We deliver supplies to sites without road access and watch over the work there from the air.
Crews travel by van, so we need a foldable quadcopter camera drone that also carries loads and drops them.

1. Volume: 120 machines a year.
2. Payload: 25 kg, hung from one snap hook of 10 mm wire. It lets go within 5 s of a radio command and stays held if power fails.
3. Mass: 37 kg empty with batteries, so that the loaded machine stays within our 62 kg take-off permit.
4. Supply: 53 V nominal, to suit our chargers. Loaded hover takes no more than 8.2 kW and lasts at least 15 minutes.
5. Batteries are changed in the field by hand, without tools.
6. Ready to fly, it stands within a pad of 2.6 m × 2.6 m.
7. Folded, it fits a van bay 1,200 mm × 1,200 mm and 700 mm high. Folding needs no tools and no hand force above 100 N.
8. Camera: steadied about three axes, with daylight zoom, a heat image and distance to 800 m. It looks from 30° above the horizon to straight down, and pans all the way round.
9. Landing: everyday touchdowns at 0.5 m/s on grass and concrete leave no damage.
10. Weather: it flies in light rain.
11. A person beside the machine can cut all drives by hand, without relying on software.
12. Cost: aim for 20,000 euros to build, batteries and camera included.

The designer's answer:

**What 62 kg asks of four rotors**

Everything starts from hover. Power for a given lift falls as the propeller grows, so I want the largest one that still packs away. A 760 mm propeller would need about 45% more power than one of 1,100 mm. One of 1,017 mm would fold into the 484 mm between motor and arm hinge, but it would take 8.9 kW in loaded hover, 0.7 kW over the limit. With motors 950 mm from the centre, the largest one spans 2 × (671.8 + 550) = 2,444 mm across the pad. Its blade reaches 510 mm from its own bolt, so when folded it ends 510 − 484 = 26 mm past the arm hinge, clear above it.

I size the drive for 16.8 kg a rotor, since I expect the structure to come out heavy. That takes 2,090 rpm and 8.7 N m. Full thrust is about 28 kg at 2,710 rpm and 15 N m. A direct-drive outrunner rated at 9 N m, with 18 N m peak, covers both without a gearbox. At 8.7 N m that leaves only 3%, so the windings' heat is to be tested. At 95 rpm/V it gives 0.1 N m per amp, so hover takes 87 A and the peak 150 A from a controller rated for 100 and 150 A. Two 6002 bearings carry the shaft.

Two 14-cell packs of 25 Ah sit on either side of the centre. One large pack would take the middle, where the load must hang. Packs of 32 Ah would weigh 3.7 kg more, which the permit can't spare. The case stays as tall as theirs, so that its handle lies within reach at the well's rim. The wells are open at the top, so a pack lifts out by its handle once two straps are undone. Ramped guides centre it before its contacts meet.

**Folding without a loose joint**

Fixed arms can't enter the van. Arms that fold downward would hang 534 mm from an axis 488 mm above the ground. So each arm swings 135° level, about a vertical pin 36.5 mm off its axis, and lies along the fuselage's side. Over the folded blades this gives about 960 mm, or 1,057 mm with the latch levers left open. The blade bolts set the height of 610 mm, because the satellite mast folds too.

Full thrust bends the joint with 272 N × 0.484 m = 132 N m. An over-centre lever pulls the faces together with 3 kN through two M4 rods and stacks of conical washers, which keep the pull up as the faces bed in. Working over the 27 mm to the joint's edge, the latch alone holds 81 N m. That is only 7% above the 76 N m of steady loaded hover. The pin in its 32 mm barrel must take the other 51 N m at full thrust. Its stress and play have to be worked out before release, and then tested. A spring plunger snaps in as the lever shuts, so it can't open by itself.

The arm is a 50 × 46 mm tube of carbon fibre, with most of its layers along the tube. At the hinge sleeve's mouth full thrust gives 272 N × 410 mm / 3,480 mm³ = 32 MPa, but the peaks at its holes can be about three times that and must be tested. Phenolic laminate would be cheaper, but 3 × 32 = 96 MPa is nearly all that it bears. Stiffness is the other ground. With the laminate's modulus near 7 GPa the motor would rise about 10 mm, which may be too soft for steady control. Carbon fibre with 60 GPa along the tube lets it rise 1.2 mm, at a higher price.

**A box of plates**

At the corner blocks the arm's moment is 272 N × 0.608 m = 165 N m. Belly and deck lie 116 mm apart between their mid-planes and take it as a pair of 1.4 kN forces. That suits flat 3 mm plates with aluminium blocks and posts between them. A moulded shell would be smoother, but 120 machines a year would have to pay for its tools. With the cost aim in mind, I rout the plates and walls from phenolic sheet. Rails and beams carry the decks' thrust past the battery wells.

The same reasoning sorts the other pieces. Hinge halves, levers and hubs are milled from 7075, and corner blocks and cases from 6061. Shafts, bells and spacers are turned. Covers with awkward insides are printed in PA12, so their shape costs no tool. Moulds are kept for blades, lamp lenses, feet and lead liners.

The blades are PA6-GF30, moulded over a 4 mm eye plate of 7075. The root is 14 mm deep, and the plate leaves 5 mm of nylon on each side, which moulds more soundly than a solid lump. I estimate 3.1 kN of pull per blade at full speed. It goes through the plate into a 10 mm steel sleeve seated in hub and strap, so the bolt's thread is spared. The pull also straightens the blade against its lift. A 1,017 mm propeller at 3,300 rpm would have 4 kN for that, so I want the longer blade's bending tested at full thrust. Diagonal rotors share a hand and neighbours differ.

**Load, camera and legs**

The load hangs under the centre on an 8 mm steel bolt, with 12 mm of room for the hook each way. If the hook rubs at 0.5 and the bushes at 0.15, 245 N of load takes 160 N to start, and about 200 N once the bolt's tip has left the far bush. A self-locking actuator gives 250 N. The tip clears the slot after 19 mm, which takes 3.8 s at 5 mm/s.

The camera hangs under the nose on four silicone mounts. Posts of 120 mm hold their plate, and the camera's centre lies 137 mm above the ground. Facing aft, it has the belly's rear edge 292 mm above it and 443 mm away, so it sees 33° up under the tail. On posts of 30 mm that would be only 24°. The head clears the ground by nearly 100 mm when level, and by about 50 mm in its lowest pose. Hung this low, the gimbal's arm can be touched by the load's line once that swings about 17° forward, so I want the swing tested in flight. If it gets that far, the flight controller must brake more gently. Three direct-drive motors of 0.06 N m turn it, and one kilogram may sit 6 mm out of balance before that torque is used up. The yaw axis stands 22 mm behind the camera's centre, over the mass that it turns. A slip ring frees yaw from its cables. Pins stop pitch at 40° up and 100° down, and roll at 70° each way. Zoom block, thermal core and rangefinder are bought.

The skids are 25 × 1.5 mm tubes bent from one length each. Splices join them under the belly, so each pair of legs forms a hoop and its splaying moment stays in the tubes. Saddles with rubber bushes pass the weight on.

**Current, water and the order of work**

At 42 V, full thrust draws 117 A an arm. The arm plugs are rated for 90 A, with 180 A peak. Leads run inside the arm and cross the hinge on the pin's side, and a coil in the tube gives the length that folding takes. Rubber trim covers the edges of the windows where they pass the walls beside the tray. The distribution board lies on the belly under a hood, because the tray above it has two large openings, and the belly has drains.

Assembly starts at the belly with corner blocks, wells and walls. Board, release and skids follow, then decks, tray and side panels. Each arm threads over its harness, whose outer plug is slim enough to pass. The gimbal and packs come last. For service the tray lifts out once its screws are out and its leads unplugged, and a cowl uncovers the motor plug.

**Check against the brief**

- Volume: met; 120 a year means 960 blades to mould and 960 hinge halves to mill, small runs that suit these processes.
- Payload: thrust is enough, 111 kg against 63.9 kg. The permit is missed: within 62 kg it carries 23.1 kg. The line's swing toward the gimbal is to be tested.
- Release: met on paper at 3.8 s of the 5 s allowed, if friction is as assumed, and held without power. The pull under 25 kg is to be measured.
- Empty mass: missed. I estimate 38.9 kg. For 37 kg and the permit, the frame must save 2 kg, net of what the stop boom adds. Which plates and blocks can give that up, and still bear the arms' moment, has to be worked out.
- Supply: met at 53 V nominal. Full packs need 61 V, and the charge sockets go live only on a pilot signal: do your chargers give both? I count hover power as missed until the frame is lighter. From the 9.6 kW that propellers of 1,017 mm would take at 67.4 kg, I get 9.6 × (63.9/67.4)^1.5 × 1,017/1,100 = 8.2 kW, which leaves no margin. At 62 kg it falls to 7.8 kW, to be measured in hover, as that is only 5% inside the limit.
- Hover time: to be tested. 80% of 2.66 kWh at 8.2 kW gives only 15.6 minutes.
- Battery change: met; each 6.6 kg pack lifts out by hand after two straps, without tools.
- Pad: met, 2.44 m of 2.6 m. With the stop boom it is 1,222 + 1,250 mm, about 2.5 m.
- Folded size: met, 1,057 × 1,057 × 610 mm at worst, in a bay of 1,200 × 1,200 × 700 mm. The stop boom runs 985 mm beyond the fuselage, so it must fold in two to stay within this. No clip holds the folded arms or propellers, so they need straps for transport, which aren't in the model yet.
- Hand force: to be tested. I expect 80 N at the latch lever, against 100 N allowed. No step of folding needs a tool.
- Camera: movement and sensors met, with 40° up, 100° down, 300° of pan each way and a 1,000 m rangefinder. Straight aft, the middle of the picture is clear of the tail at 30° up. The view is still missed where arms, skids, propellers and load cross the picture, and the stop boom will cross it aft as well. For these, may the pilot turn the machine?
- Landing at 0.5 m/s: to be tested. At 1 m/s I expect the skids to reach yield on slippery ground, and gripping feet to overload the roll bearings.
- Rain: to be tested. The charge sockets have no caps; they are drained, and dead unless a charger is connected.
- Hand stop: missed while the propellers turn. A latching button opens the battery switch's enable loop without software, but it sits on the rear deck, and a hand must reach it through the 243 mm gap between two propellers. It must go on a folding boom, 1,250 mm behind the centre, where no blade can reach the hand. The boom's joints, their latch and the button's lead across them have to be worked out.
- Cost: not costed, so the 20,000 euros aren't shown. Quotes and shop hours have to be added up before release. Routed phenolic, few moulds and bought camera modules serve it; the carbon arms don't.

Arms have no fuses of their own, because a blown one would bring the machine down. A short there is left to the battery switch's 250 A fuses, and whether the arm's leads bear that has to be worked out.

The model that follows doesn't yet have the stop boom, the lighter frame or the transport straps. The first two hold up its release, and so do the calculations and the costing still open above.

design.py (build123d, millimetres) builds the pieces and their assembly, and ends with product, the parts list, where each made piece names the folder of its shop programs. Its other words: bodies: what moves as one, the first standing still; joins: how the copies of a body hold; joints: a tree, each at 0 in the pose drawn; stops: copies that meet at the end of a range; cables: drawn only; order: each copy with the way it comes from, and how far; show: about six seconds of the product at work; carries: the load of its use; yearly: how many are made in a year; spec: the ratings, loads, sizes and flows of such a product; drives: what moves each axis; tools: tool points with their payload; balances: it walks, flies, swims or balances. Part 1 of 5:

FILE: design.py
"""Folding heavy-lift quadcopter with a three-axis camera gimbal and a load release."""

import functools
import math

from build123d import *


# ---------------------------------------------------------------- fuselage
LAMINATE = "phenolic laminate"
BODY, BODY_H, BELLY_Z = 530, 119, 429
PLATE_T, WALL_T, FIT = 3, 2, 0.3  # FIT: play at a routed edge
CORNER_CUT, ROUTER_R = 42, 4
HALF = BODY / 2 - WALL_T
FLOOR_Z, INSIDE_H = BELLY_Z + PLATE_T, BODY_H - 2 * PLATE_T
ROOF_Z, DECK_Z, MID_Z = FLOOR_Z + INSIDE_H, BELLY_Z + BODY_H, BELLY_Z + BODY_H / 2
WALL_H = INSIDE_H - 2 * FIT
PANEL_L, PANEL_SCREW = 438, (207, 43.5)
WING_END, WING_T, WING_GAP, WING_SCREWS = 148, 14, 75, (158, 178)
WING_VOIDS, WING_VOID_W, WING_STEP, CORNER_POCKET = ((168, 10), (191, 14)), 8, (24, 83), (46.5, 44, 13, 11)  # they lighten the corner blocks
CORNER_R = (2 * HALF - CORNER_CUT) / math.sqrt(2)
WELL_X, WELL_W, WELL_L = 186, 126, 246
RAIL, RAIL_OFF, HANGER_YS = 12, 69.5, (-55, 0, 55)
RAIL_POCKETS, RAIL_POCKET = ((27.5, 41), (84.5, 45)), (8, 9)  # y and length, width and depth of the pockets under a rail
POST, ROD_D, POST_THREAD = 10, 8, 10
WALL_SCREW_Z, BULKHEAD_SCREW_Z = 35, 20
WELL_SCREW_ZS, DRAIN_AT, DRAIN_D = (-WALL_SCREW_Z, 22), (62, 108), 6.5  # the lower screws and the drains
WELL_POST_XS, OUTER_POST = (127, 239), (115, 232)
TRAY_W, TRAY_L, TRAY_Z = 216, 362, 523
TRAY_HOLE_D, TRAY_HOLE_Y, TRAY_POST_X, TRAY_POST_YS, TRAY_EDGE_X = 115, 100, 87, (35, 95, 167), 103
WELL_POST_Y = WELL_L / 2 + WALL_T + POST / 2
TRAY_CORNER = (TRAY_W / 2 - POST / 2, TRAY_L / 2 + WALL_T + POST / 2)
SPINE_L = 2 * TRAY_CORNER[1] + POST
SPINE_WINDOW, SPINE_WINDOW_R = (158, -10, 40, 76), 8  # y, z, length and height of the cable window
GUARD_WALL, GUARD_LIP = 1, 3  # rubber edge trim keeps the power leads off the laminate's cut edge
BULKHEAD_WINDOW = (-21, 164, 56)  # z, width and height of the cable window
CREST_W, CREST_H, CREST_TOP, CREST_HOLE_X = 92, 10, 72, 32
CATCH_Y, CATCH_SCREW = 195, (29, 13)
CATCH_W, CATCH_BACK, CATCH_T, CATCH_H = 70, 19, 6, 18
NOSE_W, NOSE_L, NOSE_T = 30, 8, 7
CATCH_PIN_D, CATCH_PIN_H, CATCH_PIN_BORE, CATCH_FLANGE_D, CATCH_FLANGE_T, CATCH_STUD = 12, 26, 6, 24, 3, 14
SOCKET_AT, SOCKET_BOX, SOCKET_SCREW_X = (183, 146), (42, 18, 27), 26
SOCKET_INSERT, INSERT_SCREW = (34, 10, 24), (14, 8)
SOCKET_WELL, SOCKET_WELL_X, WEEP_D = (7, 14), 11, 2.5  # rain leaves each contact's well by a weep hole at the rear
BUTTON_AT = (-30, 229)

# ---------------------------------------------------------------- supply and avionics
PACK = (120, 240, 150)  # 14-cell pack of 4.1 litres; it stands below the rim of its well
PACK_DROP, STRAP_Y, STRAP_W, STRAP_T = 45, 85, 25, 1.5
PACK_GRIP, HAND_WELL = (22, 12, 6), (66, 100, 18)  # the handle's width, height and thickness, and the hand's room under it
GUIDE_WALL, GUIDE_PLAY, GUIDE_RAMP, GUIDE_RIB, GUIDE_END_X, GUIDE_RIB_YS = 2, 0.4, 20, 6, 46, (-107, -55, 55, 107)
PACK_Z = BELLY_Z - PACK_DROP
PLUG_BOX, PLUG_Z, PLUG_SCREW_X, BLADE_PITCH = (50, 22, 28), 438, 20, 16
PACK_NOSE, NOSE_BACK, NOSE_PLAY, PLUG_BLADE, SIGNAL_PIN = (38, 14, 12), 11, 0.8, (3, 10, 10), (1, 7)
SWITCH_BOX, SWITCH_Y, SWITCH_SCREW = (90, 40, 28), 158, (38, 13)
ISOLATOR_BOX, ISOLATOR_Z = (50, 28, 22), 508
PDB_SIZE, PDB_T, PDB_HOLE, PDB_LIFT = (156, 124), 2.4, (72, 50), 10
PDB_Z = FLOOR_Z + PDB_LIFT
HOOD_W, HOOD_L, HOOD_T, HOOD_BOSS, HOOD_RIDGE, HOOD_SKIRT = 163, 196, 1.2, (7.5, 24), 27, 6
ARM_POWER, PACK_POWER = (26, 13, 13, 6.8), (40, 18, 20, 9.8)  # power connectors: width, height, pitch and diameter of the pins
POWER_MOUTH, POWER_DEPTH, POWER_BACK, POWER_PLUG_L = 22, 12, 5, 18
POWER_Y, ARM_SOCKET_X, PACK_SOCKET_X = 50, 54.5, 20.5
OUTLET_Y, OUTLET_XS = -55, {"converter": -20, "controller": 0, "radio": 20}
CONTROLLER_BOX, CONTROLLER_SCREW, SLEEVE_H, SIDE_PORT_YS = (46, 80, 18), (18, 35), 8, (-20, 0, 20)
RADIO_BOX, RADIO_Y, RADIO_SCREW, RADIO_DROP, UNIT_THREAD = (60, 40, 22), 152, (18, 165), 30, 8
ANTENNA_AT, ANTENNA_ROWS = (140, -165), ((11, 82), (6, 178))
PAYLOAD_PLATE, PAYLOAD_T, TONGUE_W, TONGUE_END = (190, 86), 6, 40, 104
RELEASE_BASE, RELEASE_SCREW, CHEEK_W, RELEASE_H, SLING_GAP = (44, 36, 6), (16.5, 12), 20, 32, 12
BOLT_D, BOLT_DROP, BOLT_TIP, BOLT_L, BOLT_STROKE = 8, 22, -13, 36, 20  # 12 mm lie over the bolt, for a snap hook of 10 mm wire
RELEASE_BUSH = (BOLT_D, 10, 12)
ACTUATOR_Y, ACTUATOR_BOX, ACTUATOR_SCREW = 46, (20, 70, 34), (15, 44)

# ---------------------------------------------------------------- mast
MAST_AT, MAST_TOP, MAST_D = (89, -240), 729, 5
MAST_FOOT, MAST_SCREWS, MAST_FOOT_T = (-22, 16, 20), (-17, 11.5), 4
KNUCKLE, KNUCKLE_SQUARE, KNUCKLE_H, MAST_SOCKET, TOWER_H = 8, 14, 32, 14, 15
PUCK_D, PUCK_H, PUCK_RIM, PUCK_NECK = 59, 18, 7, 8
MAST_PIVOT_Z = MAST_FOOT_T + KNUCKLE / 2
MAST_LEAD = (0, 20)

# ---------------------------------------------------------------- landing gear
SKID_D, SKID_WALL, SKID_BEND, SKID_TRACK, SKID_LEAN = 25, 1.5, 50, 612, 15
SKID_Y, LEG_Y, LEG_GAP = 268, 212, 1
SPLICE_L, SPLICE_BORE, SPLICE_PLAY, SPLICE_BOLT_X = 150, 18, 0.3, 25  # the skids' ends meet on a splice tube, so the legs' splaying moment stays in the tubes
FOOT_D, FOOT_L, FOOT_Y, FOOT_RIBS, RIB_DEPTH = 37, 88, 160, 5, 2
FOOT_BORE = 24.4  # stretched over the skid
COLLAR_D, COLLAR_L, COLLAR_PLAY = 36, 6, 1.2  # the bore passes over the skid's bends, where the tube is oval
LEG_SADDLE_X, LEG_SADDLE_L, LEG_SADDLE_T, LEG_EAR_T, LEG_EAR_FILLET, LEG_SCREW_Y = 136, 26, 3, 7, 4.2, 26.5
LEG_BUSH_D, LEG_SQUEEZE = 31, 0.3  # a rubber bush in each saddle lets the tube rock without prying the belly, and damps it
BACKING = (12, 64, 6)

# ---------------------------------------------------------------- arms; x runs outward from the joint named
WHEELBASE, ARM_ANGLES = 1900, (45, 135, 225, 315)
TUBE_D, TUBE_WALL, TUBE_END, CLAMP_BORE = 50, 2, 1000, 50.1
STUB_BORE, STUB_FLANGE_D, STUB_FLANGE_T, STUB_PCD, STUB_RING = 46, 72, 5, 62, 1.5
HINGE_R, FOLD = 466, 135
SLEEVE_D, SLEEVE_L, SLEEVE_FLATS, SLEEVE_FLOOR, SLEEVE_WAY, CROSS_BOLT_X = 55, 74, 54, 6, 44, 48
LUG_L, RIB_Y, EAR_FILLET, LUG_FILLET, LEVER_FILLET = 22, 28, 8.5, 4.5, 6.5
EAR_L, EAR_Y, EAR_H, EAR_SCREW_XS, EAR_SCREW_Y = 22, 39.5, 14, (57, 69), 35.5
SLIT_W, SLIT_SAW, SLIT_END = 1.5, 50, 52
PIN_Y, PIN_D, KNUCKLE_R, BARREL_H, FORK_T, FORK_PLAY = -36.5, 8, 8, 32, 6, 0.1
BUSH_D, BUSH_L, BUSH_FLANGE_D, BUSH_FLANGE_T = 10, 7.5, 15, 1  # flanged composite bush 8 x 10 x 7.5
FORK_IN = BARREL_H / 2 + BUSH_FLANGE_T + FORK_PLAY
FORK_OUT = FORK_IN + FORK_T
PIN_HEAD, CLIP_D, CLIP_T = (12, 2), 6, 0.7  # groove for E-clip DIN 6799 6
DOWEL_D, STOP_PIN_X = 5, 12.5
PRESS, BOND = 0.02, 0.03  # a dowel's hole is reamed under size; a bonded seat has play for its retaining compound
STOP_PIN_Y = PIN_Y + (KNUCKLE_R + DOWEL_D / 2) * math.sqrt(2) - STOP_PIN_X
HOOK_AT, PIVOT_AT, BAIL_AT = (-LUG_L, 37), (6, 37), (26, 35)  # the trunnion shuts 2 past centre
HOOK_H, HOOK_Y, LEVER_LUG_H, LEVER_LUG_Y = 28, 44.5, 20, 43
LEVER_H, LEVER_TAIL_H, LEVER_L, LEVER_WIDE_L, LEVER_PLAY, LEVER_OPEN = 34, 22, 106, 36, 0.2, 92
LEVER_IN, LEVER_FLOOR, LEVER_OUT, LEVER_FOOT_X, LEVER_TIP = 29.5, 43.5, 46.5, 65, 3
BAR_D, BAR_L, BAR_FLAT, BAIL_EYE, BAIL_SEAT = 8, 49, 6, 8.6, 12
DRAW_ROD_D, DRAW_ROD_L, DRAW_ROD_Z = 4, 72, 19.5  # two rods pull 3 kN through their springs; the latch shuts with about 80 N on the lever's tail
LATCH_DISC, LATCH_DISCS, LATCH_FITTED = (4.3, 9, 1), 8, 1.21  # DIN 6796 M4, 1.3 high when free; one turn of the draw nut, with the latch shut, gives a stack its 1.5 kN
SETTING_GAP = 0.3  # the setting nuts stand this far off the hook bar, and keep the springs loaded while the latch is open
PLUNGER_D, PLUNGER_THREAD, PLUNGER_PIN, PLUNGER_TRAVEL, PLUNGER_HEX, PLUNGER_KNOB = 8, 15, 4, 4, (10, 3), (13, 10)  # index plunger M8x1, the lever's safety catch
LOCK_AT, LOCK_LUG_X, LOCK_LUG_Y, LOCK_LUG_T, LOCK_GAP, LOCK_HOLE = (LEVER_FOOT_X, 34.5), 58, 45, 6, 0.5, 4.3
LOCK_RAMP, LOCK_RAMP_ANGLE, LOCK_NOTCH = 7, 30, (56, 76)  # the lug's ramp pushes the plunger back as the lever shuts, so it snaps home by itself
FOOT_TOP = PLUNGER_THREAD - LEVER_TAIL_H / 2
LOCK_LUG_Z = FOOT_TOP + LOCK_GAP
LINER_L, LINER_D, LINER_WALL, LINER_DRAFT, LINER_BOSS, LINER_HOLE = 53, 43.5, 1.3, 0.6, 7.4, (4.2, 5.2)
LINK_L, LINK_TURN = math.dist(HOOK_AT, BAIL_AT), math.degrees(math.atan2(BAIL_AT[1] - HOOK_AT[1], BAIL_AT[0] - HOOK_AT[0]))

# ---------------------------------------------------------------- pods; x from the motor's axis, z from the tube's
MOTOR_R = WHEELBASE / 2
MOUNT_D, MOUNT_L, MOUNT_FLATS, MOUNT_TOP, PLATFORM_W = 56, 100, 55, 36, 42
PINCH_W, PINCH_DEPTH, PINCH_Z, PINCH_XS, PINCH_ENDS, PINCH_SLIT = 12, 37, -32, (-37.5, -7.5, 22.5), (-45, 30), 2
MOUNT_SLOT, RIVET_XS, MOTOR_SCREW, MOTOR_SCREW_Z = (5, 40), (-8.5, 9.5), (23.5, 14), 30
LEAD_WAY_W, LEAD_WAY_Z, LEAD_R, LEAD_PITCH, PHASE_D = 22, 29, 47, 7.5, 6.5  # three 8 AWG phase leads
MOTOR_D, BASE_BOSS_D, BASE_D, DISH_Z, DISH_TOP = 120, 66, 112, 41, 44
HUB_TUBE_D, HUB_TUBE_TOP, SPOKE_W, SEAT_WALL = 38, 70, 6, 3
STATOR_D, STATOR_BORE, STATOR_Z, STATOR_H, SLOTS, COIL_RISE = 111, 78, 48, 18, 36, 3
MAGNET_BORE, RING_BORE, RING_Z, RING_TOP, POLES = 112, 116.6, 46, 69, 42
BELL_BORE, BELL_ROOF, BELL_RIM, BELL_TOP, BELL_FLAT_D, SPIGOT_L = 113, 77.5, 79.5, 81, 48, 3
VENTS, VENT_Z, VENT_H, VENT_CUTTER, VENT_R = 20, 70.5, 6.5, 16, 62.8
MAIN_BEARING, BEARING_ZS, LIP_D = (15, 32, 9), (34, 59), 28  # two ball bearings 6002 with C3 clearance
SHAFT_SHOULDER_D, SHAFT_FLANGE_D, SHAFT_FLANGE_T, PILOT_D, PILOT_TOP = 19, 40, 6, 12, 86
END_WASHER, END_WAY_D, SHAFT_SHORT = (6.4, 18, 1.6), 26, 0.3
PROP_D, PROP_TURN, BLADE_R = 1100, 100, 40
HUB_W, HUB_T, HUB_BLOCK_L, HUB_BLOCK_TOP, HUB_SCREW = 30, 11, 45, 97, 10
ROOT_D, ROOT_T, ROOT_L, BLADE_WASHER = 34, 14, 18, (10.5, 30, 1)
EYE_D, EYE_T, EYE_SEAT_D = 26, 4, 14  # the root is a closed box round a moulded-in eye plate, which takes the blade's pull to the sleeve
EYE_KEY_D, EYE_KEYS, EYE_PIN_D, EYE_PIN_X = 5, ((9, 7.5), (18, 6)), 3, 12  # the nylon flows through four key holes; a pin of the mould clocks the plate
ROOT_RUN_OUT = (4.2, 3.6)  # how far the root's underside rises and its top falls toward its end
GATE_FLAT = 0.4  # the gate is cut off flush with a flat on the root's heel
HUB_STRAP_T, STRAP_RECESS, STRAP_RELIEF, HUB_MARK = 5.7, (21, 2), (40, 1.5), (2, 3)
PIVOT_D, PIVOT_BORE, PIVOT_SEAT, PIVOT_FLANGE = 10, 6.2, 3, (14, 1.2)  # a steel sleeve, seated in hub and strap, takes each blade's pull off its screw
BLADE_SHIM = (PIVOT_D, 16, 0.5)  # DIN 988, chosen from 0.1 to 1 at assembly to give the springs their fitted height
DISC_SPRING, DISC_FITTED = (10.2, 20, 0.8), 1.02  # DIN 2093 B 20, 1.35 high when free; a facing pair presses each blade with 630 N
HUB_TOP = BELL_TOP + HUB_T
BLADE_Z = HUB_TOP + BLADE_WASHER[2] + ROOT_T / 2
STRAP_Z = BLADE_Z + ROOT_T / 2 + BLADE_WASHER[2]
SHIM_Z = STRAP_Z + HUB_STRAP_T - STRAP_RECESS[1]
DISC_Z = SHIM_Z + BLADE_SHIM[2] + DISC_FITTED
PIVOT_TOP = DISC_Z + DISC_FITTED + PIVOT_FLANGE[1]
BLADE_FOLD = 91
# Along the blade from its bolt: leading edge (y, z), trailing edge (y, z), thickness, and the swell that fills the shank out toward both edges.
# The shank rises a little, so that the blade's 3.1 kN of pull at full speed offsets much of the moment of its lift
BLADE_ROWS = [(12, 13, -1, -13, -1, 3.6, 3.8), (30, 21, 0, -23, -3, 3.6, 3.4), (50, 25, 4, -31, -6, 4.1, 2.5), (75, 27, 9, -38, -11, 5.3, 1.1), (105, 32, 10, -46, -16, 5.5, 0.2),
              (144, 36, 9.5, -49, -17.5, 5.5, 0), (189, 35, 8, -47, -17, 5, 0), (244, 33, 6, -39, -14, 4.5, 0), (311, 29, 4, -33, -12, 4, 0),
              (378, 24, 2, -28, -10, 4, 0), (445, 18, -1, -25, -9, 3.5, 0), (489, 12, -4, -22, -10, 2.5, 0), (PROP_D / 2 - BLADE_R, -8, -7, -20, -9, 1.5, 0)]
# A flat-bottomed section: places along the chord, and the rise there as a share of the thickness, above (1) and below (-1)
CHORD_SHARES, RISES, TRAILING_T = (0, 0.01, 0.25, 0.6, 0.99, 1), {1: (0.7, 1.4, 0.95), -1: (-0.35, -0.15, -0.05)}, 0.5
TRAILING_LAND = 0.6  # the trailing edge ends in a land, since a feather edge would not fill
SWELLS = (1, -0.8, 0.9, 0.8)  # shares of the swell at the four inner places, on both faces
CASE_X, CASE_W, CASE_Z, CASE_TOP, CASE_WALL, CASE_ROOF, CASE_CHAMFER, CASE_EDGE = (-192, -82), 48, 27, 61, 2, 49, 8, 3
FIN_GAP, FIN_PITCH, FIN_FLOOR, FIN_GROUPS, END_FINS = 3, 5.5, 52, ((-182, 8), (-103, 4)), 6
SADDLE_X, SADDLE_T, SADDLE_TOP, SADDLE_SCREW_XS, SADDLE_SCREW_Y = (-170, -102), 3, 25, (-163, -109), 30.5
SADDLE_EAR, SADDLE_WINDOW, CASE_EAR_T = (14, 35, 10), (26, 44), 4
COWL_END, COWL_Z, COWL_TOP, COWL_WALL, COWL_CHAMFER, CRADLE_Z = -63, 39.5, 59, 2, 10, 12
COWL_SCREW_Y, COWL_SEAT, HEAT_INSERT = 18.5, (7, 45), (4, 5.7)  # diameter and level of the screws' recesses; hole and length of their inserts
SUPPLY_HOLE, LAMP_HOLE, HOLE_LINER = (-173, 25), (-104, 6), 1.5  # x and diameter of the cable holes in the tube; the cradle lines the first
ESC_BOARD, ESC_SPREADER, ESC_SCREWS = (96, 38, 1.6), 3, ((-134, -9), (-114, 9))
PHASE_PLUG, PHASE_MOUTH, PHASE_Z = (24, 10, 12), -86, 34.5  # width, height and length; the motor's leads plug into the controller under the cowl
SUPPLY_PLUG, ESC_NOSE, ESC_SOCKET_L = (20, 10, 10), 8, 10  # slim enough to be threaded through stub, liners, tube and cradle
LAMP_X, LAMP_PLUG_L, LAMP_FLANGE_T, LAMP_BORE, LAMP_SCREW_X = TUBE_END - MOTOR_R, 14, 6, 36, 43
LENS_D, LENS_H, LENS_WALL, LENS_SCREW_R, LENS_TAB = 43, 16, 2, 24.5, (18, 38, 12)
LENS_FILLET, LENS_SEAM_FILLET = LENS_WALL / 2, 1.5  # inside corners, and where the tab meets the dome; sharp ones would crack
LENS_FLUTE_D, LENS_FLUTE_XS, LENS_FLUTE_DEPTH = 3, (-3.5, 0, 3.5), 0.4
LAMP_BOARD_D, LAMP_BOARD_T, LAMP_BOARD_SCREW = 36, 1.6, 12.5

# ---------------------------------------------------------------- gimbal; its pieces are drawn about the camera's centre
GIMBAL_Y, CAMERA_Z, YAW_Y = -200, 137, 22  # the yaw axis stands YAW_Y behind the camera's centre, over the mass centre of what it turns
BRACKET_W, BRACKET_L, BRACKET_H, BRACKET_T, BRACKET_FLANGE, BRACKET_SCREW_X = 82, 20, 24, 2, 17, 52  # one stands on each side of the front cross tube
GIMBAL_POST, GIMBAL_POST_L, DAMPER_PLATE, DAMPER_HOLE_D = (30, 38), 120, 100, 47  # the posts hang the camera low enough to see 30° up under the tail
DAMPER_AT, DAMPER_D, DAMPER_H = (41, 24), 14, 15
DAMPER_Z = BELLY_Z - BRACKET_H - GIMBAL_POST_L
SPIDER_Z = DAMPER_Z + DAMPER_H
NECK_D, NECK_FLANGE_D, NECK_FLANGE_T, NECK_BORE, NECK_PCD, NECK_L = 39, 50, 5, 35, 43, 46
NECK_RIM, SLIP_FLOAT = 1.5, 0.5  # the rim centres the yaw motor; the slip ring's case finds its place on the shaft and is bedded in silicone
GIMBAL_BOX, GIMBAL_BOX_Y, GIMBAL_BOX_SCREW = (44, 30, 10), GIMBAL_POST[1], 8
BELLY_GROMMET = (12, 8)  # hole and bore
AXIS_D, AXIS_L, AXIS_PCD, AXIS_BASE_T, AXIS_GAP, AXIS_CAP_T, AXIS_BORE = 36, 23, 26, 8, 0.5, 4, 33
AXIS_BEARING, AXIS_BEARING_ZS, AXIS_LIP_D, AXIS_BOSS_D = (8, 16, 5), (5.5, 12.5), 13.5, 19  # two ball bearings 688, bonded under preload on both sides of a lip
AXIS_RECESS, AXIS_HEAD, LEAD_SLEEVE = (21, AXIS_BEARING_ZS[0]), (20, 2), (2, 3)
DRIVER_BACK, DRIVER_PAD_R = 0.6, 7
ROLL_TAIL, ROLL_PAD_T = 25, 7  # the roll motor carries the whole head overhung, so its base is longer and its bearings stand 32 apart
BELL_RING, BELL_RING_ZS = (0.5, 0.3), (13.5, 18)  # width and depth of the two rings turned on each bell
AXIS_STATOR, AXIS_STATOR_Z, AXIS_SHAFT_Z, AXIS_WAY_D, AXIS_SEAT_D, AXIS_LEAD_R = (29, 6), 10.5, 3, 5, 12, 11.7
AXIS_LIP, AXIS_TOP = (AXIS_BEARING_ZS[0] + AXIS_BEARING[2], AXIS_BEARING_ZS[1]), AXIS_BEARING_ZS[1] + AXIS_BEARING[2]
ARM_T, ARM_W, ARM_BEND, YOKE_BEND, CABLE_SLOT = 5, 18, 25, 12, (5, 36)
ARM_DEPTH, ARM_PAD, ARM_GROOVE, ROLL_WAY_D = 14, 26, (6, 5), 18  # the yaw arm's section, its motor pads, and the groove and hole for its leads
ROLL_RANGE, PITCH_RANGE = 70, (-40, 100)
ROLL_PIN, PITCH_PIN, PITCH_PIN_R, PITCH_GROOVE = (6, 60), (3, 12), 14, (4, 3.5)  # end stops
SLIP_RING, SLIP_FLANGE, SLIP_STUB, NECK_LEAD = (12.5, 20), (15, 1.5), 9, (9, 2.5)  # a capsule slip ring keeps the yaw axis from winding up its leads
SNAP_WIRE, SNAP_GROOVE, ENCODER_T = 0.8, (7.2, 0.5), 1.5  # snap ring DIN 7993 A8 behind the bearings
YOKE_BACK, YOKE_LEFT = 78, -54
CAMERA_X, CAMERA_Y, CAMERA_H, CAMERA_EDGE = (-18.5, 41.5), (-52, 60), 74, 5
SENSOR_X, SENSOR_FRONT, SENSOR_H, SENSOR_SEAM = -50, -57, 72, (4, 1.5, 0.5)
TOP_SEAM_L, TOP_SCREW_X, TOP_SCREW_YS = 40, 22, (-48, 56)
CAMERA_ROOM, CAMERA_WALL, CAMERA_SIDE, ROOM_R = (-44, 52), 2.5, 5, 8
SHELL_LIP, LIP_PLAY = (1.4, 2), 0.1  # the sensor shell's lip enters the camera shell, in a bead of sealant
SHELL_SCREWS, SHELL_SCREW_SEAT = ((-48, 4), (56, 26), (56, -26)), 14
BEZEL_T, BEZEL_SCREW, BEZEL_STEP, BEZEL_FACET, BEZEL_SLOPE, BEZEL_SEAT = 8, (24.5, 30), 4, (16, 22), 30, (5, 3.5)
LENS_MOUTH, LENS_WAY, WINDOW, SHELL_WAY = 52, 43, (46, 2), 40
THERMAL_AT, THERMAL_WAY, THERMAL_WINDOW, THERMAL_RIM = (-34.5, 20), 21, (25, 2), 1.5
RANGER_AT, RANGER_WINDOW, RANGER_WAYS, RANGER_FRAME = (-34.5, -15), (22, 31, 2), ((8, 8), (12, -5)), (2, 0.5)
ZOOM_SCREW_YS, SENSOR_SCREWS = (-20, 30), ((-32, 20), (-14, 20), (-32, -15), (-14, -15), (32, 18), (32, -18))
PIVOT_BEARING = (4, 9, 4)  # ball bearing 684
PIVOT_CAP, PIVOT_PIN_L = (13, 2.5), 14
LENS_X = sum(CAMERA_X) / 2
YAW_Z = SPIDER_Z - NECK_L - CAMERA_Z
ROLL_Y = YOKE_BACK + ARM_T + AXIS_L + ROLL_TAIL
PITCH_X = CAMERA_X[1] + AXIS_L

# ---------------------------------------------------------------- threads, by size
PITCH = {2: 0.4, 2.5: 0.45, 3: 0.5, 4: 0.7, 6: 1, 8: 1}  # M8 is fine
CLEAR = {2: 2.4, 2.5: 2.9, 3: 3.4, 4: 4.5, 6: 6.6}
CAP_HEAD = {2: (3.8, 1.5), 2.5: (4.5, 2), 3: (5.5, 2.5), 4: (7, 3), 6: (10, 5)}  # ISO 4762: diameter, key
BUTTON_HEAD = {2.5: (4.7, 1.4, 1.5), 3: (5.7, 1.65, 2), 4: (7.6, 2.2, 2.5), 6: (10.5, 3.3, 4)}  # ISO 7380: diameter, height, key
LEAD_IN, CABLE_BEND = 0.5, 3.1
UP, DOWN, RIGHT, LEFT, BACK, FRONT = (0, 0, 1), (0, 0, -1), (1, 0, 0), (-1, 0, 0), (0, 1, 0), (0, -1, 0)
CUT, BOTH = Mode.SUBTRACT, (-1, 1)


# ================================================================ features
def spot(x, y, z, way=UP):
    """A place whose z axis looks out of the face along way."""
    return Plane((x, y, z), z_dir=way).location


def quad(x, y):
    return [(sx * x, sy * y) for sy in BOTH for sx in BOTH]


def circle_of(d, count, start=0):
    return [(d / 2 * math.cos(a), d / 2 * math.sin(a)) for a in (math.radians(start + 360 * k / count) for k in range(count))]


def block(xs, ys, zs, mode=Mode.ADD):
    with Locations(tuple(sum(span) / 2 for span in (xs, ys, zs))):
        Box(*(abs(b - a) for a, b in (xs, ys, zs)), mode=mode)


def span(size, middle=0):
    return middle - size / 2, middle + size / 2


def rod(d, z0, z1, mode=Mode.ADD):
    with Locations((0, 0, (z0 + z1) / 2)):
        Cylinder(d / 2, abs(z1 - z0), mode=mode)


def drill(d, depth, *places):
    with Locations(*places):
        rod(d, -depth, 0, CUT)


def tap(d, depth, *places, blind=True):
    """A tapped hole; a blind one is drilled three pitches deeper than its thread."""
    drill(d, depth, *places)
    if blind:
        drill(d - PITCH[d], depth + 3 * PITCH[d], *places)


def lead_in(d, *places, size=LEAD_IN):
    with Locations(*places), Locations((0, 0, -size / 2)):
        Cone(d / 2, d / 2 + size, size, mode=CUT)


def turned(*points):
    """Revolves a profile of (diameter, z) about z; a third number chamfers that corner."""
    with BuildSketch(Plane.XZ, mode=Mode.PRIVATE) as profile:
        Polygon(*[(p[0] / 2, p[1]) for p in points], align=None)
        for d, z, size in (p for p in points if len(p) == 3):
            chamfer(profile.vertices().sort_by_distance((d / 2, z, 0))[0], size)
    revolve(profile.sketch, Axis.Z)


def round_off(sketch, radius, *corners):
    fillet([sketch.vertices().sort_by_distance((x, y, 0))[0] for x, y in corners], radius)


def pierce(d, points):
    with Locations(*points):
        Circle(d / 2, mode=CUT)


def window(x, y, w, h, radius=ROUTER_R):
    with Locations((x, y)):
        RectangleRounded(w, h, radius, mode=CUT)


def ribbed_ring(d, ribs, radius, flats):
    """A section across x: a circle with ribs (y0, y1, z0, z1) blended into it, trimmed to flats (width, height)."""
    with BuildSketch(Plane.YZ, mode=Mode.PRIVATE) as section:
        Circle(d / 2)
        for y0, y1, z0, z1 in ribs:
            with Locations(((y0 + y1) / 2, (z0 + z1) / 2)):
                Rectangle(abs(y1 - y0), abs(z1 - z0))
        fillet([v for v in section.vertices() if abs(math.hypot(v.X, v.Y) - d / 2) < 1e-3 and abs(v.Y) > 1], radius)
        Rectangle(*flats, mode=Mode.INTERSECT)
    return section.sketch


# ================================================================ fuselage
WELL_POSTS = [p for x in WELL_POST_XS for p in quad(x, WELL_POST_Y)]
POSTS = quad(*TRAY_CORNER) + quad(*OUTER_POST)
WING_HOLES = [p for a in WING_SCREWS for p in ((a, HALF - WING_T / 2), (HALF - WING_T / 2, a))]
FRAME_HOLES = WELL_POSTS + POSTS + [p for x, y in WING_HOLES for p in quad(x, y)]
TRAY_POSTS = [p for y in TRAY_POST_YS for p in quad(TRAY_POST_X, y)]
RAIL_XS = [side * WELL_X + off * RAIL_OFF for side in BOTH for off in BOTH]
HANGERS = [(x, y) for x in RAIL_XS for y in HANGER_YS]
LEG_SADDLES = quad(LEG_SADDLE_X, LEG_Y)
LEG_HOLES = [(x, y + side * LEG_SCREW_Y) for x, y in LEG_SADDLES for side in BOTH]
BRACKET_HOLES = [(x, GIMBAL_Y + y) for x, y in quad(BRACKET_SCREW_X, GIMBAL_POST[1])]
SOCKET_HOLES = [(side * SOCKET_AT[0] + off * SOCKET_SCREW_X, SOCKET_AT[1]) for side in BOTH for off in BOTH]
MAST_HOLES = [(MAST_AT[0] + x, MAST_AT[1]) for x in MAST_SCREWS]
SWITCH_HOLES = [(x, SWITCH_Y + y) for x, y in quad(*SWITCH_SCREW)]
GIMBAL_WAY, RELEASE_WAY, WAY_D = (0, GIMBAL_Y + 65), (0, 126), 10  # cable holes in the belly


def octagon():
    with BuildSketch(mode=Mode.PRIVATE) as plan:
        Rectangle(2 * (HALF - FIT), 2 * (HALF - FIT))
        chamfer(plan.vertices(), CORNER_CUT)
    return plan.sketch


def make_belly_plate():
    with BuildPart() as belly:
        with BuildSketch():
            add(octagon())
            for side in BOTH:
                window(side * WELL_X, 0, WELL_W, WELL_L)
            pierce(CLEAR[4], FRAME_HOLES + TRAY_POSTS + HANGERS + LEG_HOLES + quad(*RELEASE_SCREW))
            pierce(CLEAR[3], quad(*PDB_HOLE) + BRACKET_HOLES + SWITCH_HOLES)
            pierce(DRAIN_D, quad(*DRAIN_AT))
            pierce(BELLY_GROMMET[0], [GIMBAL_WAY, RELEASE_WAY])
            pierce(6.5, [ANTENNA_AT])  # SMA bulkhead
        extrude(amount=PLATE_T)
    return belly.part


def deck_plan(side):
    """The deck on one side of the wells: -1 front, 1 rear."""
    with BuildSketch(mode=Mode.PRIVATE) as plan:
        add(octagon())
        with Locations((0, side * (WELL_L + BODY) / 2)):
            Rectangle(BODY, BODY, mode=Mode.INTERSECT)
        window(0, 0, TRAY_W, TRAY_L + 2 * (WALL_T + FIT))
        pierce(CLEAR[4], [p for p in FRAME_HOLES if p[1] * side > 0])
        pierce(CLEAR[4], [(s * CATCH_SCREW[0], side * (CATCH_Y + CATCH_SCREW[1])) for s in BOTH])
        pierce(CLEAR[6], [(0, side * CATCH_Y)])
    return plan.sketch


def make_front_deck():
    with BuildPart() as deck:
        with BuildSketch():
            add(deck_plan(-1))
            pierce(CLEAR[3], MAST_HOLES)
            pierce(6, [(MAST_AT[0] + MAST_LEAD[0], MAST_AT[1] + MAST_LEAD[1])])
        extrude(amount=PLATE_T)
    return deck.part


def make_rear_deck():
    with BuildPart() as deck:
        with BuildSketch():
            add(deck_plan(1))
            for side in BOTH:
                window(side * SOCKET_AT[0], SOCKET_AT[1], SOCKET_INSERT[0] - 4, SOCKET_INSERT[1])
            pierce(CLEAR[3], SOCKET_HOLES)
            pierce(BUTTON_HOLE, [BUTTON_AT])
        extrude(amount=PLATE_T)
    return deck.part


def make_outer_panel():
    with BuildPart() as panel:
        with BuildSketch():
            Rectangle(PANEL_L, BODY_H)
            pierce(CLEAR[4], quad(*PANEL_SCREW))
        extrude(amount=WALL_T)
    return panel.part


WELL_WALL_HOLES, BEAM_L = [(x - WELL_X, z) for x in WELL_POST_XS for z in WELL_SCREW_ZS], 2 * RAIL_OFF + RAIL
RAIL_Z = ROOF_Z - RAIL / 2
PLUG_MID = PLUG_Z + PLUG_BOX[2] / 2


def make_well_wall():
    """End wall of a battery well, drawn with x outward."""
    with BuildPart() as wall:
        with BuildSketch():
            Rectangle(BEAM_L, WALL_H)
            pierce(CLEAR[3], WELL_WALL_HOLES + [(side * PLUG_SCREW_X, z - MID_Z) for side in BOTH for z in (PLUG_MID, ISOLATOR_Z)])
            pierce(CLEAR[4], [(side * RAIL_OFF, RAIL_Z - MID_Z) for side in BOTH])
            window(0, PLUG_MID - MID_Z, BLADE_PITCH + 12, PLUG_BOX[2] - 4)  # for the plug's leads
        extrude(amount=WALL_T)
    return wall.part


def make_spine_wall():
    with BuildPart() as wall:
        with BuildSketch():
            Rectangle(SPINE_L, WALL_H)
            pierce(CLEAR[3], quad(TRAY_CORNER[1], WALL_SCREW_Z))
            for side in BOTH:
                window(side * SPINE_WINDOW[0], *SPINE_WINDOW[1:], SPINE_WINDOW_R)
        extrude(amount=WALL_T)
    return wall.part


def make_bulkhead():
    with BuildPart() as wall:
        with BuildSketch() as outline:
            top = WALL_H / 2
            Rectangle(TRAY_W - 2 * FIT, WALL_H)
            Polygon((-CREST_W / 2, top), (CREST_W / 2, top), (CREST_TOP / 2, top + CREST_H), (-CREST_TOP / 2, top + CREST_H), align=None)
            round_off(outline, ROUTER_R, *[(side * CREST_W / 2, top) for side in BOTH])
            pierce(CLEAR[3], quad(TRAY_CORNER[0], BULKHEAD_SCREW_Z) + [(side * CREST_HOLE_X, top + PLATE_T) for side in BOTH])
            window(0, *BULKHEAD_WINDOW, 10)
            window(0, INSIDE_H / 2 - CATCH_H + NOSE_T / 2, NOSE_W + 6, NOSE_T + 1, 3.5)
        extrude(amount=WALL_T)
    return wall.part


def make_centre_tray():
    with BuildPart() as tray:
        with BuildSketch():
            RectangleRounded(TRAY_W - 2 * FIT, TRAY_L - 2 * FIT, ROUTER_R)
            for side in BOTH:  # the tray lifts out past the catches' noses
                window(0, side * TRAY_L / 2, NOSE_W + 6, 2 * NOSE_L)
            pierce(TRAY_HOLE_D, [(0, side * TRAY_HOLE_Y) for side in BOTH])
            pierce(CLEAR[4], TRAY_POSTS)
            pierce(CLEAR[3], quad(*CONTROLLER_SCREW) + quad(*RADIO_SCREW))
            pierce(CLEAR[2], [p for y in TRAY_POST_YS[:2] for p in quad(TRAY_EDGE_X, y)])
        extrude(amount=PLATE_T)
    return tray.part


def make_battery_tray():
    with BuildPart() as tray:
        with BuildSketch():
            RectangleRounded(2 * RAIL_OFF + RAIL + 2, PACK[1], 12)
            pierce(CLEAR[4], [(side * RAIL_OFF, y) for side in BOTH for y in HANGER_YS])
            for x, y in quad(PACK[0] / 2 + 4 * STRAP_T - 6, STRAP_Y):
                window(x, y, 8, STRAP_W + 8, 3.5)
            with GridLocations(36, 56, 3, 4):
                RectangleRounded(14, 36, 6, mode=CUT)  # cooling slots
        extrude(amount=PLATE_T)
    return tray.part


def make_pack_guide():
    """Stands over the tray's spacers on one side of a pack. Its ramps take up the well's play before the contacts meet."""
    side, end, height = WELL_W / 2 + FIT, WELL_L / 2 + FIT, PACK_DROP - FIT
    with BuildPart() as guide:
        with BuildSketch():
            Rectangle(2 * (side + GUIDE_WALL), 2 * (end + GUIDE_WALL))
            Rectangle(2 * side, 2 * end, mode=CUT)
            with Locations((GUIDE_END_X - GUIDE_RIB / 2, 0)):
                Rectangle(WELL_W, BODY, align=(Align.MIN, Align.CENTER), mode=Mode.INTERSECT)
            with Locations(*[(RAIL_OFF, y) for y in HANGER_YS]):
                Circle(ROD_D / 2 + GUIDE_WALL)
                Circle(ROD_D / 2 + FIT / 2, mode=CUT)
        extrude(amount=height)
        ramps = [(Plane((0, y, 0), RIGHT, FRONT), side, PACK[0]) for y in GUIDE_RIB_YS] + [(Plane((GUIDE_END_X, 0, 0), (0, s, 0), (s, 0, 0)), end, PACK[1]) for s in BOTH]
        for plane, wall, size in ramps:
            with BuildSketch(plane):
                Polygon((size / 2 + GUIDE_PLAY, 0), (wall, 0), (wall, height), (size / 2 + GUIDE_PLAY, height - GUIDE_RAMP), align=None)
            extrude(amount=GUIDE_RIB / 2, both=True)
        with BuildSketch(Plane.YZ), Locations(*[(s * y, height / 2) for s in BOTH for y in (HANGER_YS[2] / 2, STRAP_Y - 2)]):
            RectangleRounded(STRAP_W + 12, height - 14, 5)
        extrude(amount=WELL_W, mode=CUT)
    return guide.part


def to_corner(x, y):
    """From the fuselage's plan to the corner block's, whose x runs along the arm from its outer face."""
    return (x + y) / math.sqrt(2) - CORNER_R, (y - x) / math.sqrt(2)


STUB_HOLES = circle_of(STUB_PCD, 6, 30)
PANEL_TAPS = [spot(u, side * v, z * PANEL_SCREW[1], (1, side, 0)) for u, v in [to_corner(PANEL_SCREW[0], HALF)] for side in BOTH for z in BOTH]


def corner_section():
    inner = (CORNER_R - WING_T) * math.sqrt(2) - (HALF - WING_T)
    wing = [to_corner(*p) for p in ((HALF - CORNER_CUT, HALF), (WING_END, HALF), (WING_END, HALF - WING_T), (inner, HALF - WING_T))]
    with BuildSketch(mode=Mode.PRIVATE) as section:
        Polygon(*wing, *[(u, -v) for u, v in wing[::-1]], align=None)
        fillet(section.vertices(), 1)
        for (u, v), length in ((to_corner(x, HALF - WING_T / 2), length) for x, length in WING_VOIDS):
            for side in BOTH:
                with Locations((u, side * v)):
                    RectangleRounded(length, WING_VOID_W, 2, rotation=-45 * side, mode=CUT)
    return section.sketch


def make_corner_block():
    with BuildPart() as corner:
        extrude(corner_section(), INSIDE_H / 2, both=True)
        block((-HALF, -WING_T), span(BODY), span(WING_GAP), CUT)
        block((-HALF, -WING_STEP[0]), span(BODY), span(WING_STEP[1]), CUT)
        z, width, height, depth = CORNER_POCKET
        with BuildSketch(Plane.YZ.offset(-WING_T)), Locations((0, z), (0, -z)):
            SlotOverall(width, height)
        extrude(amount=depth, mode=CUT)
        inside = spot(-WING_T, 0, 0, LEFT)
        drill(CLAMP_BORE, WING_T, inside)
        lead_in(CLAMP_BORE, inside)
        lead_in(CLAMP_BORE, spot(0, 0, 0, RIGHT), size=STUB_RING)
        tap(4, 8.5, *[spot(-WING_T, y, z, LEFT) for y, z in STUB_HOLES])
        tap(4, 11, *[spot(*to_corner(*p), side * INSIDE_H / 2, (0, 0, side)) for p in WING_HOLES for side in BOTH])
        tap(4, 9.5, *PANEL_TAPS)
    return corner.part


def make_square_post():
    with BuildPart() as post:
        Box(POST, POST, INSIDE_H)
        tap(4, POST_THREAD, *[spot(0, 0, side * INSIDE_H / 2, (0, 0, side)) for side in BOTH])
        tap(3, POST, *[spot(POST / 2, 0, side * WALL_SCREW_Z, RIGHT) for side in BOTH], blind=False)
        tap(3, POST, *[spot(0, POST / 2, side * BULKHEAD_SCREW_Z, BACK) for side in BOTH], blind=False)
    return post.part


def make_well_post():
    with BuildPart() as post:
        block(span(POST), span(POST), (-INSIDE_H / 2, INSIDE_H / 2 - RAIL))
        tap(4, POST_THREAD + 2, spot(0, 0, INSIDE_H / 2 - RAIL), spot(0, 0, -INSIDE_H / 2, DOWN))
        tap(3, POST, *[spot(0, POST / 2, z, BACK) for z in WELL_SCREW_ZS], blind=False)
    return post.part


def make_well_beam():
    """Lies under a deck's edge, x outward, and hands the deck's thrust across the well to the rails."""
    with BuildPart() as beam:
        Box(BEAM_L, POST, RAIL)
        drill(CLEAR[4], RAIL, *[(x - WELL_X, 0, RAIL / 2) for x in WELL_POST_XS])
        drill(CLEAR[4], POST, *[spot(side * RAIL_OFF, POST / 2, 0, BACK) for side in BOTH])
    return beam.part


def make_rail():
    with BuildPart() as rail:
        Box(RAIL, WELL_L, RAIL)
        with BuildSketch(Plane.XY.offset(-RAIL / 2)):
            for y, length in RAIL_POCKETS:
                with Locations((0, y), (0, -y)):
                    SlotOverall(length, RAIL_POCKET[0], rotation=90)
        extrude(amount=RAIL_POCKET[1], mode=CUT)
        drill(CLEAR[4], RAIL, *[(0, y, RAIL / 2) for y in HANGER_YS])
        tap(4, POST_THREAD, *[spot(0, side * WELL_L / 2, 0, (0, side, 0)) for side in BOTH])
    return rail.part


def round_post(length):
    with BuildPart() as post:
        turned((0, 0), (ROD_D, 0, LEAD_IN), (ROD_D, length, LEAD_IN), (0, length))
        tap(4, POST_THREAD + 2, spot(0, 0, 0, DOWN), spot(0, 0, length))
    return post.part


def make_tray_post():
    return round_post(TRAY_Z - FLOOR_Z)


def make_hanger():
    return round_post(INSIDE_H - RAIL)


def make_catch_block():
    """Carries the pin that locates what is fitted on the deck; its nose looks through the bulkhead."""
    face = TRAY_L / 2 + WALL_T - CATCH_Y
    with BuildPart() as catch:
        with BuildSketch(), Locations((0, (face + CATCH_BACK) / 2)):
            RectangleRounded(CATCH_W, CATCH_BACK - face, 3)
        extrude(amount=-CATCH_T)
        block(span(NOSE_W), (face, -face), (-CATCH_H, 0))
        with BuildSketch(Plane.XY.offset(-CATCH_H)), Locations((0, face)):
            RectangleRounded(NOSE_W, 2 * NOSE_L, NOSE_L - 1)
        extrude(amount=NOSE_T)
        tap(6, CATCH_H, (0, 0, 0), blind=False)
        tap(4, CATCH_T, *[(side * CATCH_SCREW[0], CATCH_SCREW[1], 0) for side in BOTH], blind=False)
    return catch.part


def make_catch_pin():
    with BuildPart() as pin:
        turned((0, -CATCH_STUD), (6, -CATCH_STUD, 0.7), (6, -2.5), (4.6, -2.5), (4.6, 0), (CATCH_FLANGE_D, 0), (CATCH_FLANGE_D, CATCH_FLANGE_T, LEAD_IN),
               (CATCH_PIN_D, CATCH_FLANGE_T), (CATCH_PIN_D, CATCH_PIN_H, 1), (0, CATCH_PIN_H))
        drill(CATCH_PIN_BORE, CATCH_PIN_H - 8, (0, 0, CATCH_PIN_H))
    return pin.part


INSERT_SCREWS = [spot(side * INSERT_SCREW[0], -SOCKET_BOX[1] / 2, INSERT_SCREW[1], FRONT) for side in BOTH]
WEEP_DROP = SOCKET_WELL[1] - 1

def make_socket_housing():
    with BuildPart() as housing:
        with BuildSketch():
            RectangleRounded(*SOCKET_BOX[:2], 2)
        extrude(amount=SOCKET_BOX[2])
        with BuildSketch():
            SlotCenterToCenter(2 * SOCKET_SCREW_X, 10)
            pierce(CLEAR[3], [(side * SOCKET_SCREW_X, 0) for side in BOTH])
        extrude(amount=3)
        with BuildSketch(Plane.XY.offset(SOCKET_BOX[2])):
            RectangleRounded(SOCKET_INSERT[0] + 0.3, SOCKET_INSERT[1] + 0.3, 2)
        extrude(amount=-SOCKET_INSERT[2], mode=CUT)
        with BuildSketch():
            RectangleRounded(SOCKET_INSERT[0] - 4, SOCKET_INSERT[1] - 2, 2)
        extrude(amount=SOCKET_BOX[2], mode=CUT)
        drill(CLEAR[2.5], SOCKET_BOX[1] / 2, *INSERT_SCREWS)
        drill(WEEP_D + 1, SOCKET_BOX[1] / 2, *[spot(side * SOCKET_WELL_X, SOCKET_BOX[1] / 2, SOCKET_BOX[2] - WEEP_DROP, BACK) for side in BOTH])
    return housing.part


# ================================================================ landing gear
LEG_Z = BELLY_Z - LEG_BUSH_D / 2
SKID_RISE = LEG_Z - FOOT_D / 2
SKID_SIDE = [((LEG_GAP - SKID_TRACK) / 2, LEG_Y, SKID_RISE), (-SKID_RISE * math.tan(math.radians(SKID_LEAN)), LEG_Y, SKID_RISE), (0, SKID_Y, 0)]
SKID_CORNERS = [(x, -y, z) for x, y, z in SKID_SIDE] + SKID_SIDE[::-1]


def make_skid():
    with BuildPart() as skid:
        with BuildLine() as path:
            FilletPolyline(*SKID_CORNERS, radius=SKID_BEND)
        with BuildSketch(Plane(SKID_CORNERS[0], z_dir=RIGHT)):
            Circle(SKID_D / 2)
            Circle(SKID_D / 2 - SKID_WALL, mode=CUT)
        sweep(path=path.wire())
        drill(CLEAR[4], SKID_D, *[spot(SPLICE_BOLT_X - SKID_TRACK / 2, side * (LEG_Y + SKID_D / 2), SKID_RISE, (0, side, 0)) for side in BOTH])
    return skid.part


def make_leg_splice():
    """Its bolts lie level, where bending leaves the tubes unstressed."""
    d, ends = SKID_D - 2 * SKID_WALL - SPLICE_PLAY, span(SPLICE_L)
    with BuildPart() as splice:
        turned((SPLICE_BORE, ends[0]), *[(d, end, 1) for end in ends], (SPLICE_BORE, ends[1]))
        drill(CLEAR[4], d, *[spot(d / 2, 0, side * SPLICE_BOLT_X, RIGHT) for side in BOTH])
    return splice.part


def make_foot():
    pitch = FOOT_L / FOOT_RIBS
    with BuildPart() as foot:
        with BuildSketch(Plane.XZ) as profile:
            with Locations(*[((FOOT_BORE + FOOT_D) / 4, pitch * (k + 0.5) - FOOT_L / 2) for k in range(FOOT_RIBS)]):
                Rectangle((FOOT_D - FOOT_BORE) / 2, pitch - 4)
            with Locations(((FOOT_BORE + FOOT_D) / 4 - RIB_DEPTH / 2, 0)):
                Rectangle((FOOT_D - FOOT_BORE) / 2 - RIB_DEPTH, FOOT_L)
            fillet(profile.vertices().group_by(Axis.X)[-1], 1.5)
        revolve(axis=Axis.Z)
    return foot.part


def make_foot_collar():
    bore = SKID_D + COLLAR_PLAY
    with BuildPart() as collar:
        turned((bore, -COLLAR_L / 2, LEAD_IN), (COLLAR_D, -COLLAR_L / 2, LEAD_IN), (COLLAR_D, COLLAR_L / 2, LEAD_IN), (bore, COLLAR_L / 2, LEAD_IN))
        tap(3, COLLAR_D / 4, spot(COLLAR_D / 2, 0, 0, RIGHT), blind=False)
    return collar.part


LEG_EAR_Z = LEG_BUSH_D / 2 - LEG_EAR_T


def make_leg_saddle():
    """Drawn about the tube's axis; screwed down on the belly, it squeezes the rubber bush."""
    top = LEG_BUSH_D / 2
    with BuildPart() as saddle:
        with BuildSketch(Plane.YZ) as section:
            with Locations((0, top)):
                SlotCenterToCenter(LEG_BUSH_D, LEG_BUSH_D + 2 * LEG_SADDLE_T, rotation=90)
            with Locations((0, top - LEG_EAR_T / 2)):
                Rectangle(BACKING[1], LEG_EAR_T)
            with Locations((0, top + LEG_BUSH_D)):
                Rectangle(2 * BACKING[1], 2 * LEG_BUSH_D, mode=CUT)
            with Locations((0, top)):
                SlotCenterToCenter(LEG_BUSH_D, LEG_BUSH_D, rotation=90, mode=CUT)
            round_off(section, LEG_EAR_FILLET, *[(side * (top + LEG_SADDLE_T), LEG_EAR_Z) for side in BOTH])
        extrude(amount=LEG_SADDLE_L / 2, both=True)
        drill(CLEAR[4], LEG_EAR_T, *[(0, side * LEG_SCREW_Y, top) for side in BOTH])
    return saddle.part


def make_backing_strip():
    with BuildPart() as strip:
        block(span(BACKING[0]), span(BACKING[1]), (0, BACKING[2]))
        tap(4, BACKING[2], *[(0, y, BACKING[2]) for y in (-LEG_SCREW_Y, LEG_SCREW_Y)], blind=False)
    return strip.part


# ================================================================ mast
MAST_WASHER, MAST_HEAD_WAY = (3.2, 7, 0.5), 5.8
MAST_SPRING, MAST_FITTED = (3.2, 6, 0.3), 0.34  # 0.45 high when free; a nested pair presses with 230 N and holds the mast with 0.3 N m
MAST_GAP = KNUCKLE + 2 * MAST_WASHER[2]
MAST_ROD_Z = MAST_FOOT_T + KNUCKLE_H - MAST_SOCKET
PUCK_Z = MAST_TOP - DECK_Z - PUCK_H
MAST_L = PUCK_Z + 4 - MAST_ROD_Z
PUCK_REACH = (PUCK_Z + PUCK_RIM - MAST_PIVOT_Z, PUCK_D / 2 - PUCK_RIM)
MAST_FOLD = math.degrees(math.acos((PUCK_RIM - MAST_PIVOT_Z) / math.hypot(*PUCK_REACH)) - math.atan2(PUCK_REACH[1], PUCK_REACH[0]))  # the puck lies on the deck


def make_mast_base():
    x0, x1, width = MAST_FOOT
    with BuildPart() as base:
        with BuildSketch(), Locations(((x0 + x1) / 2, 0)):
            RectangleRounded(x1 - x0, width, 4)
        extrude(amount=MAST_FOOT_T)
        with BuildSketch():
            RectangleRounded(KNUCKLE + 6, width, 2)
        extrude(amount=TOWER_H)
        block((x0, x1), (-MAST_GAP / 2 - MAST_WASHER[2] - FIT, MAST_GAP / 2), (MAST_FOOT_T, TOWER_H), CUT)
        tap(3, width, spot(0, width / 2, MAST_PIVOT_Z, BACK), blind=False)
        drill(MAST_HEAD_WAY, width / 2, spot(0, -width / 2, MAST_PIVOT_Z, FRONT))  # the screw's head passes this cheek and presses the disc springs; a nut locks it to the other
        drill(CLEAR[3], MAST_FOOT_T, *[(x, 0, MAST_FOOT_T) for x in MAST_SCREWS])
    return base.part


def make_mast_knuckle():
    """Its square heel stands on the base when the mast is upright."""
    with BuildPart() as knuckle:
        with BuildSketch(Plane.XZ) as side:
            Rectangle(KNUCKLE, KNUCKLE_SQUARE, align=(Align.CENTER, Align.MIN))
            round_off(side, KNUCKLE / 2, (-KNUCKLE / 2, 0))
        extrude(amount=KNUCKLE / 2, both=True)
        rod(KNUCKLE - 0.4, KNUCKLE_SQUARE, KNUCKLE_H)
        drill(MAST_D + 0.1, MAST_SOCKET, (0, 0, KNUCKLE_H))
        drill(3.2, KNUCKLE, spot(0, KNUCKLE / 2, KNUCKLE / 2, BACK))
    return knuckle.part


def make_mast_rod():
    with BuildPart() as mast:
        rod(MAST_D, 0, MAST_L)
    return mast.part


# ================================================================ load release
def make_payload_plate():
    with BuildPart() as plate:
        with BuildSketch() as outline:
            Rectangle(*PAYLOAD_PLATE)
            Rectangle(TONGUE_W, TONGUE_END, align=(Align.CENTER, Align.MIN))
            fillet(outline.vertices(), 8)
            for side in BOTH:
                window(side * 52, 0, 44, 54, 10)
        extrude(amount=PAYLOAD_T)
        drill(CLEAR[4], PAYLOAD_T, *[(x, y, PAYLOAD_T) for x, y in quad(TRAY_POST_X, TRAY_POST_YS[0])])
        tap(4, PAYLOAD_T, *[(x, y, PAYLOAD_T) for x, y in quad(*RELEASE_SCREW)], blind=False)
        tap(3, PAYLOAD_T, *[(side * ACTUATOR_SCREW[0], ACTUATOR_Y + ACTUATOR_SCREW[1], PAYLOAD_T) for side in BOTH], blind=False)
    return plate.part


def make_release_block():
    width, length, flange = RELEASE_BASE
    with BuildPart() as release:
        with BuildSketch():
            RectangleRounded(width, length, 4)
        extrude(amount=-flange)
        with BuildSketch():
            RectangleRounded(CHEEK_W, length, 2)
        extrude(amount=-RELEASE_H)
        block(span(width), span(SLING_GAP), (-RELEASE_H, -flange), CUT)
        drill(RELEASE_BUSH[1], length, spot(0, length / 2, -BOLT_DROP, BACK))
        lead_in(RELEASE_BUSH[1], spot(0, length / 2, -BOLT_DROP, BACK))
        drill(CLEAR[4], flange, *[(x, y, 0) for x, y in quad(*RELEASE_SCREW)])
    return release.part


def make_release_bolt():
    with BuildPart() as bolt:
        turned((0, 0), (BOLT_D - 0.06, 0, LEAD_IN), (BOLT_D - 0.06, BOLT_L, 1), (0, BOLT_L))
        tap(4, 9, spot(0, 0, 0, DOWN))
    return bolt.part


# ================================================================ arms
STUB_L = HINGE_R - SLEEVE_FLOOR - (CORNER_R - WING_T)
TUBE_START = HINGE_R + SLEEVE_FLOOR
SLIT_Y = -(TUBE_D + SLIT_SAW) / 2 + 2.5


def make_root_stub():
    with BuildPart() as stub:
        turned((STUB_BORE, -STUB_FLANGE_T, 1), (STUB_FLANGE_D, -STUB_FLANGE_T, LEAD_IN), (STUB_FLANGE_D, 0), (TUBE_D, 0), (TUBE_D, STUB_L, LEAD_IN), (STUB_BORE, STUB_L, LEAD_IN))
        drill(CLEAR[4], STUB_FLANGE_T, *[(x, y, 0) for x, y in STUB_HOLES])
        drill(4.2, TUBE_D, spot(0, TUBE_D / 2, STUB_L + SLEEVE_FLOOR - CROSS_BOLT_X, BACK))
    return stub.part
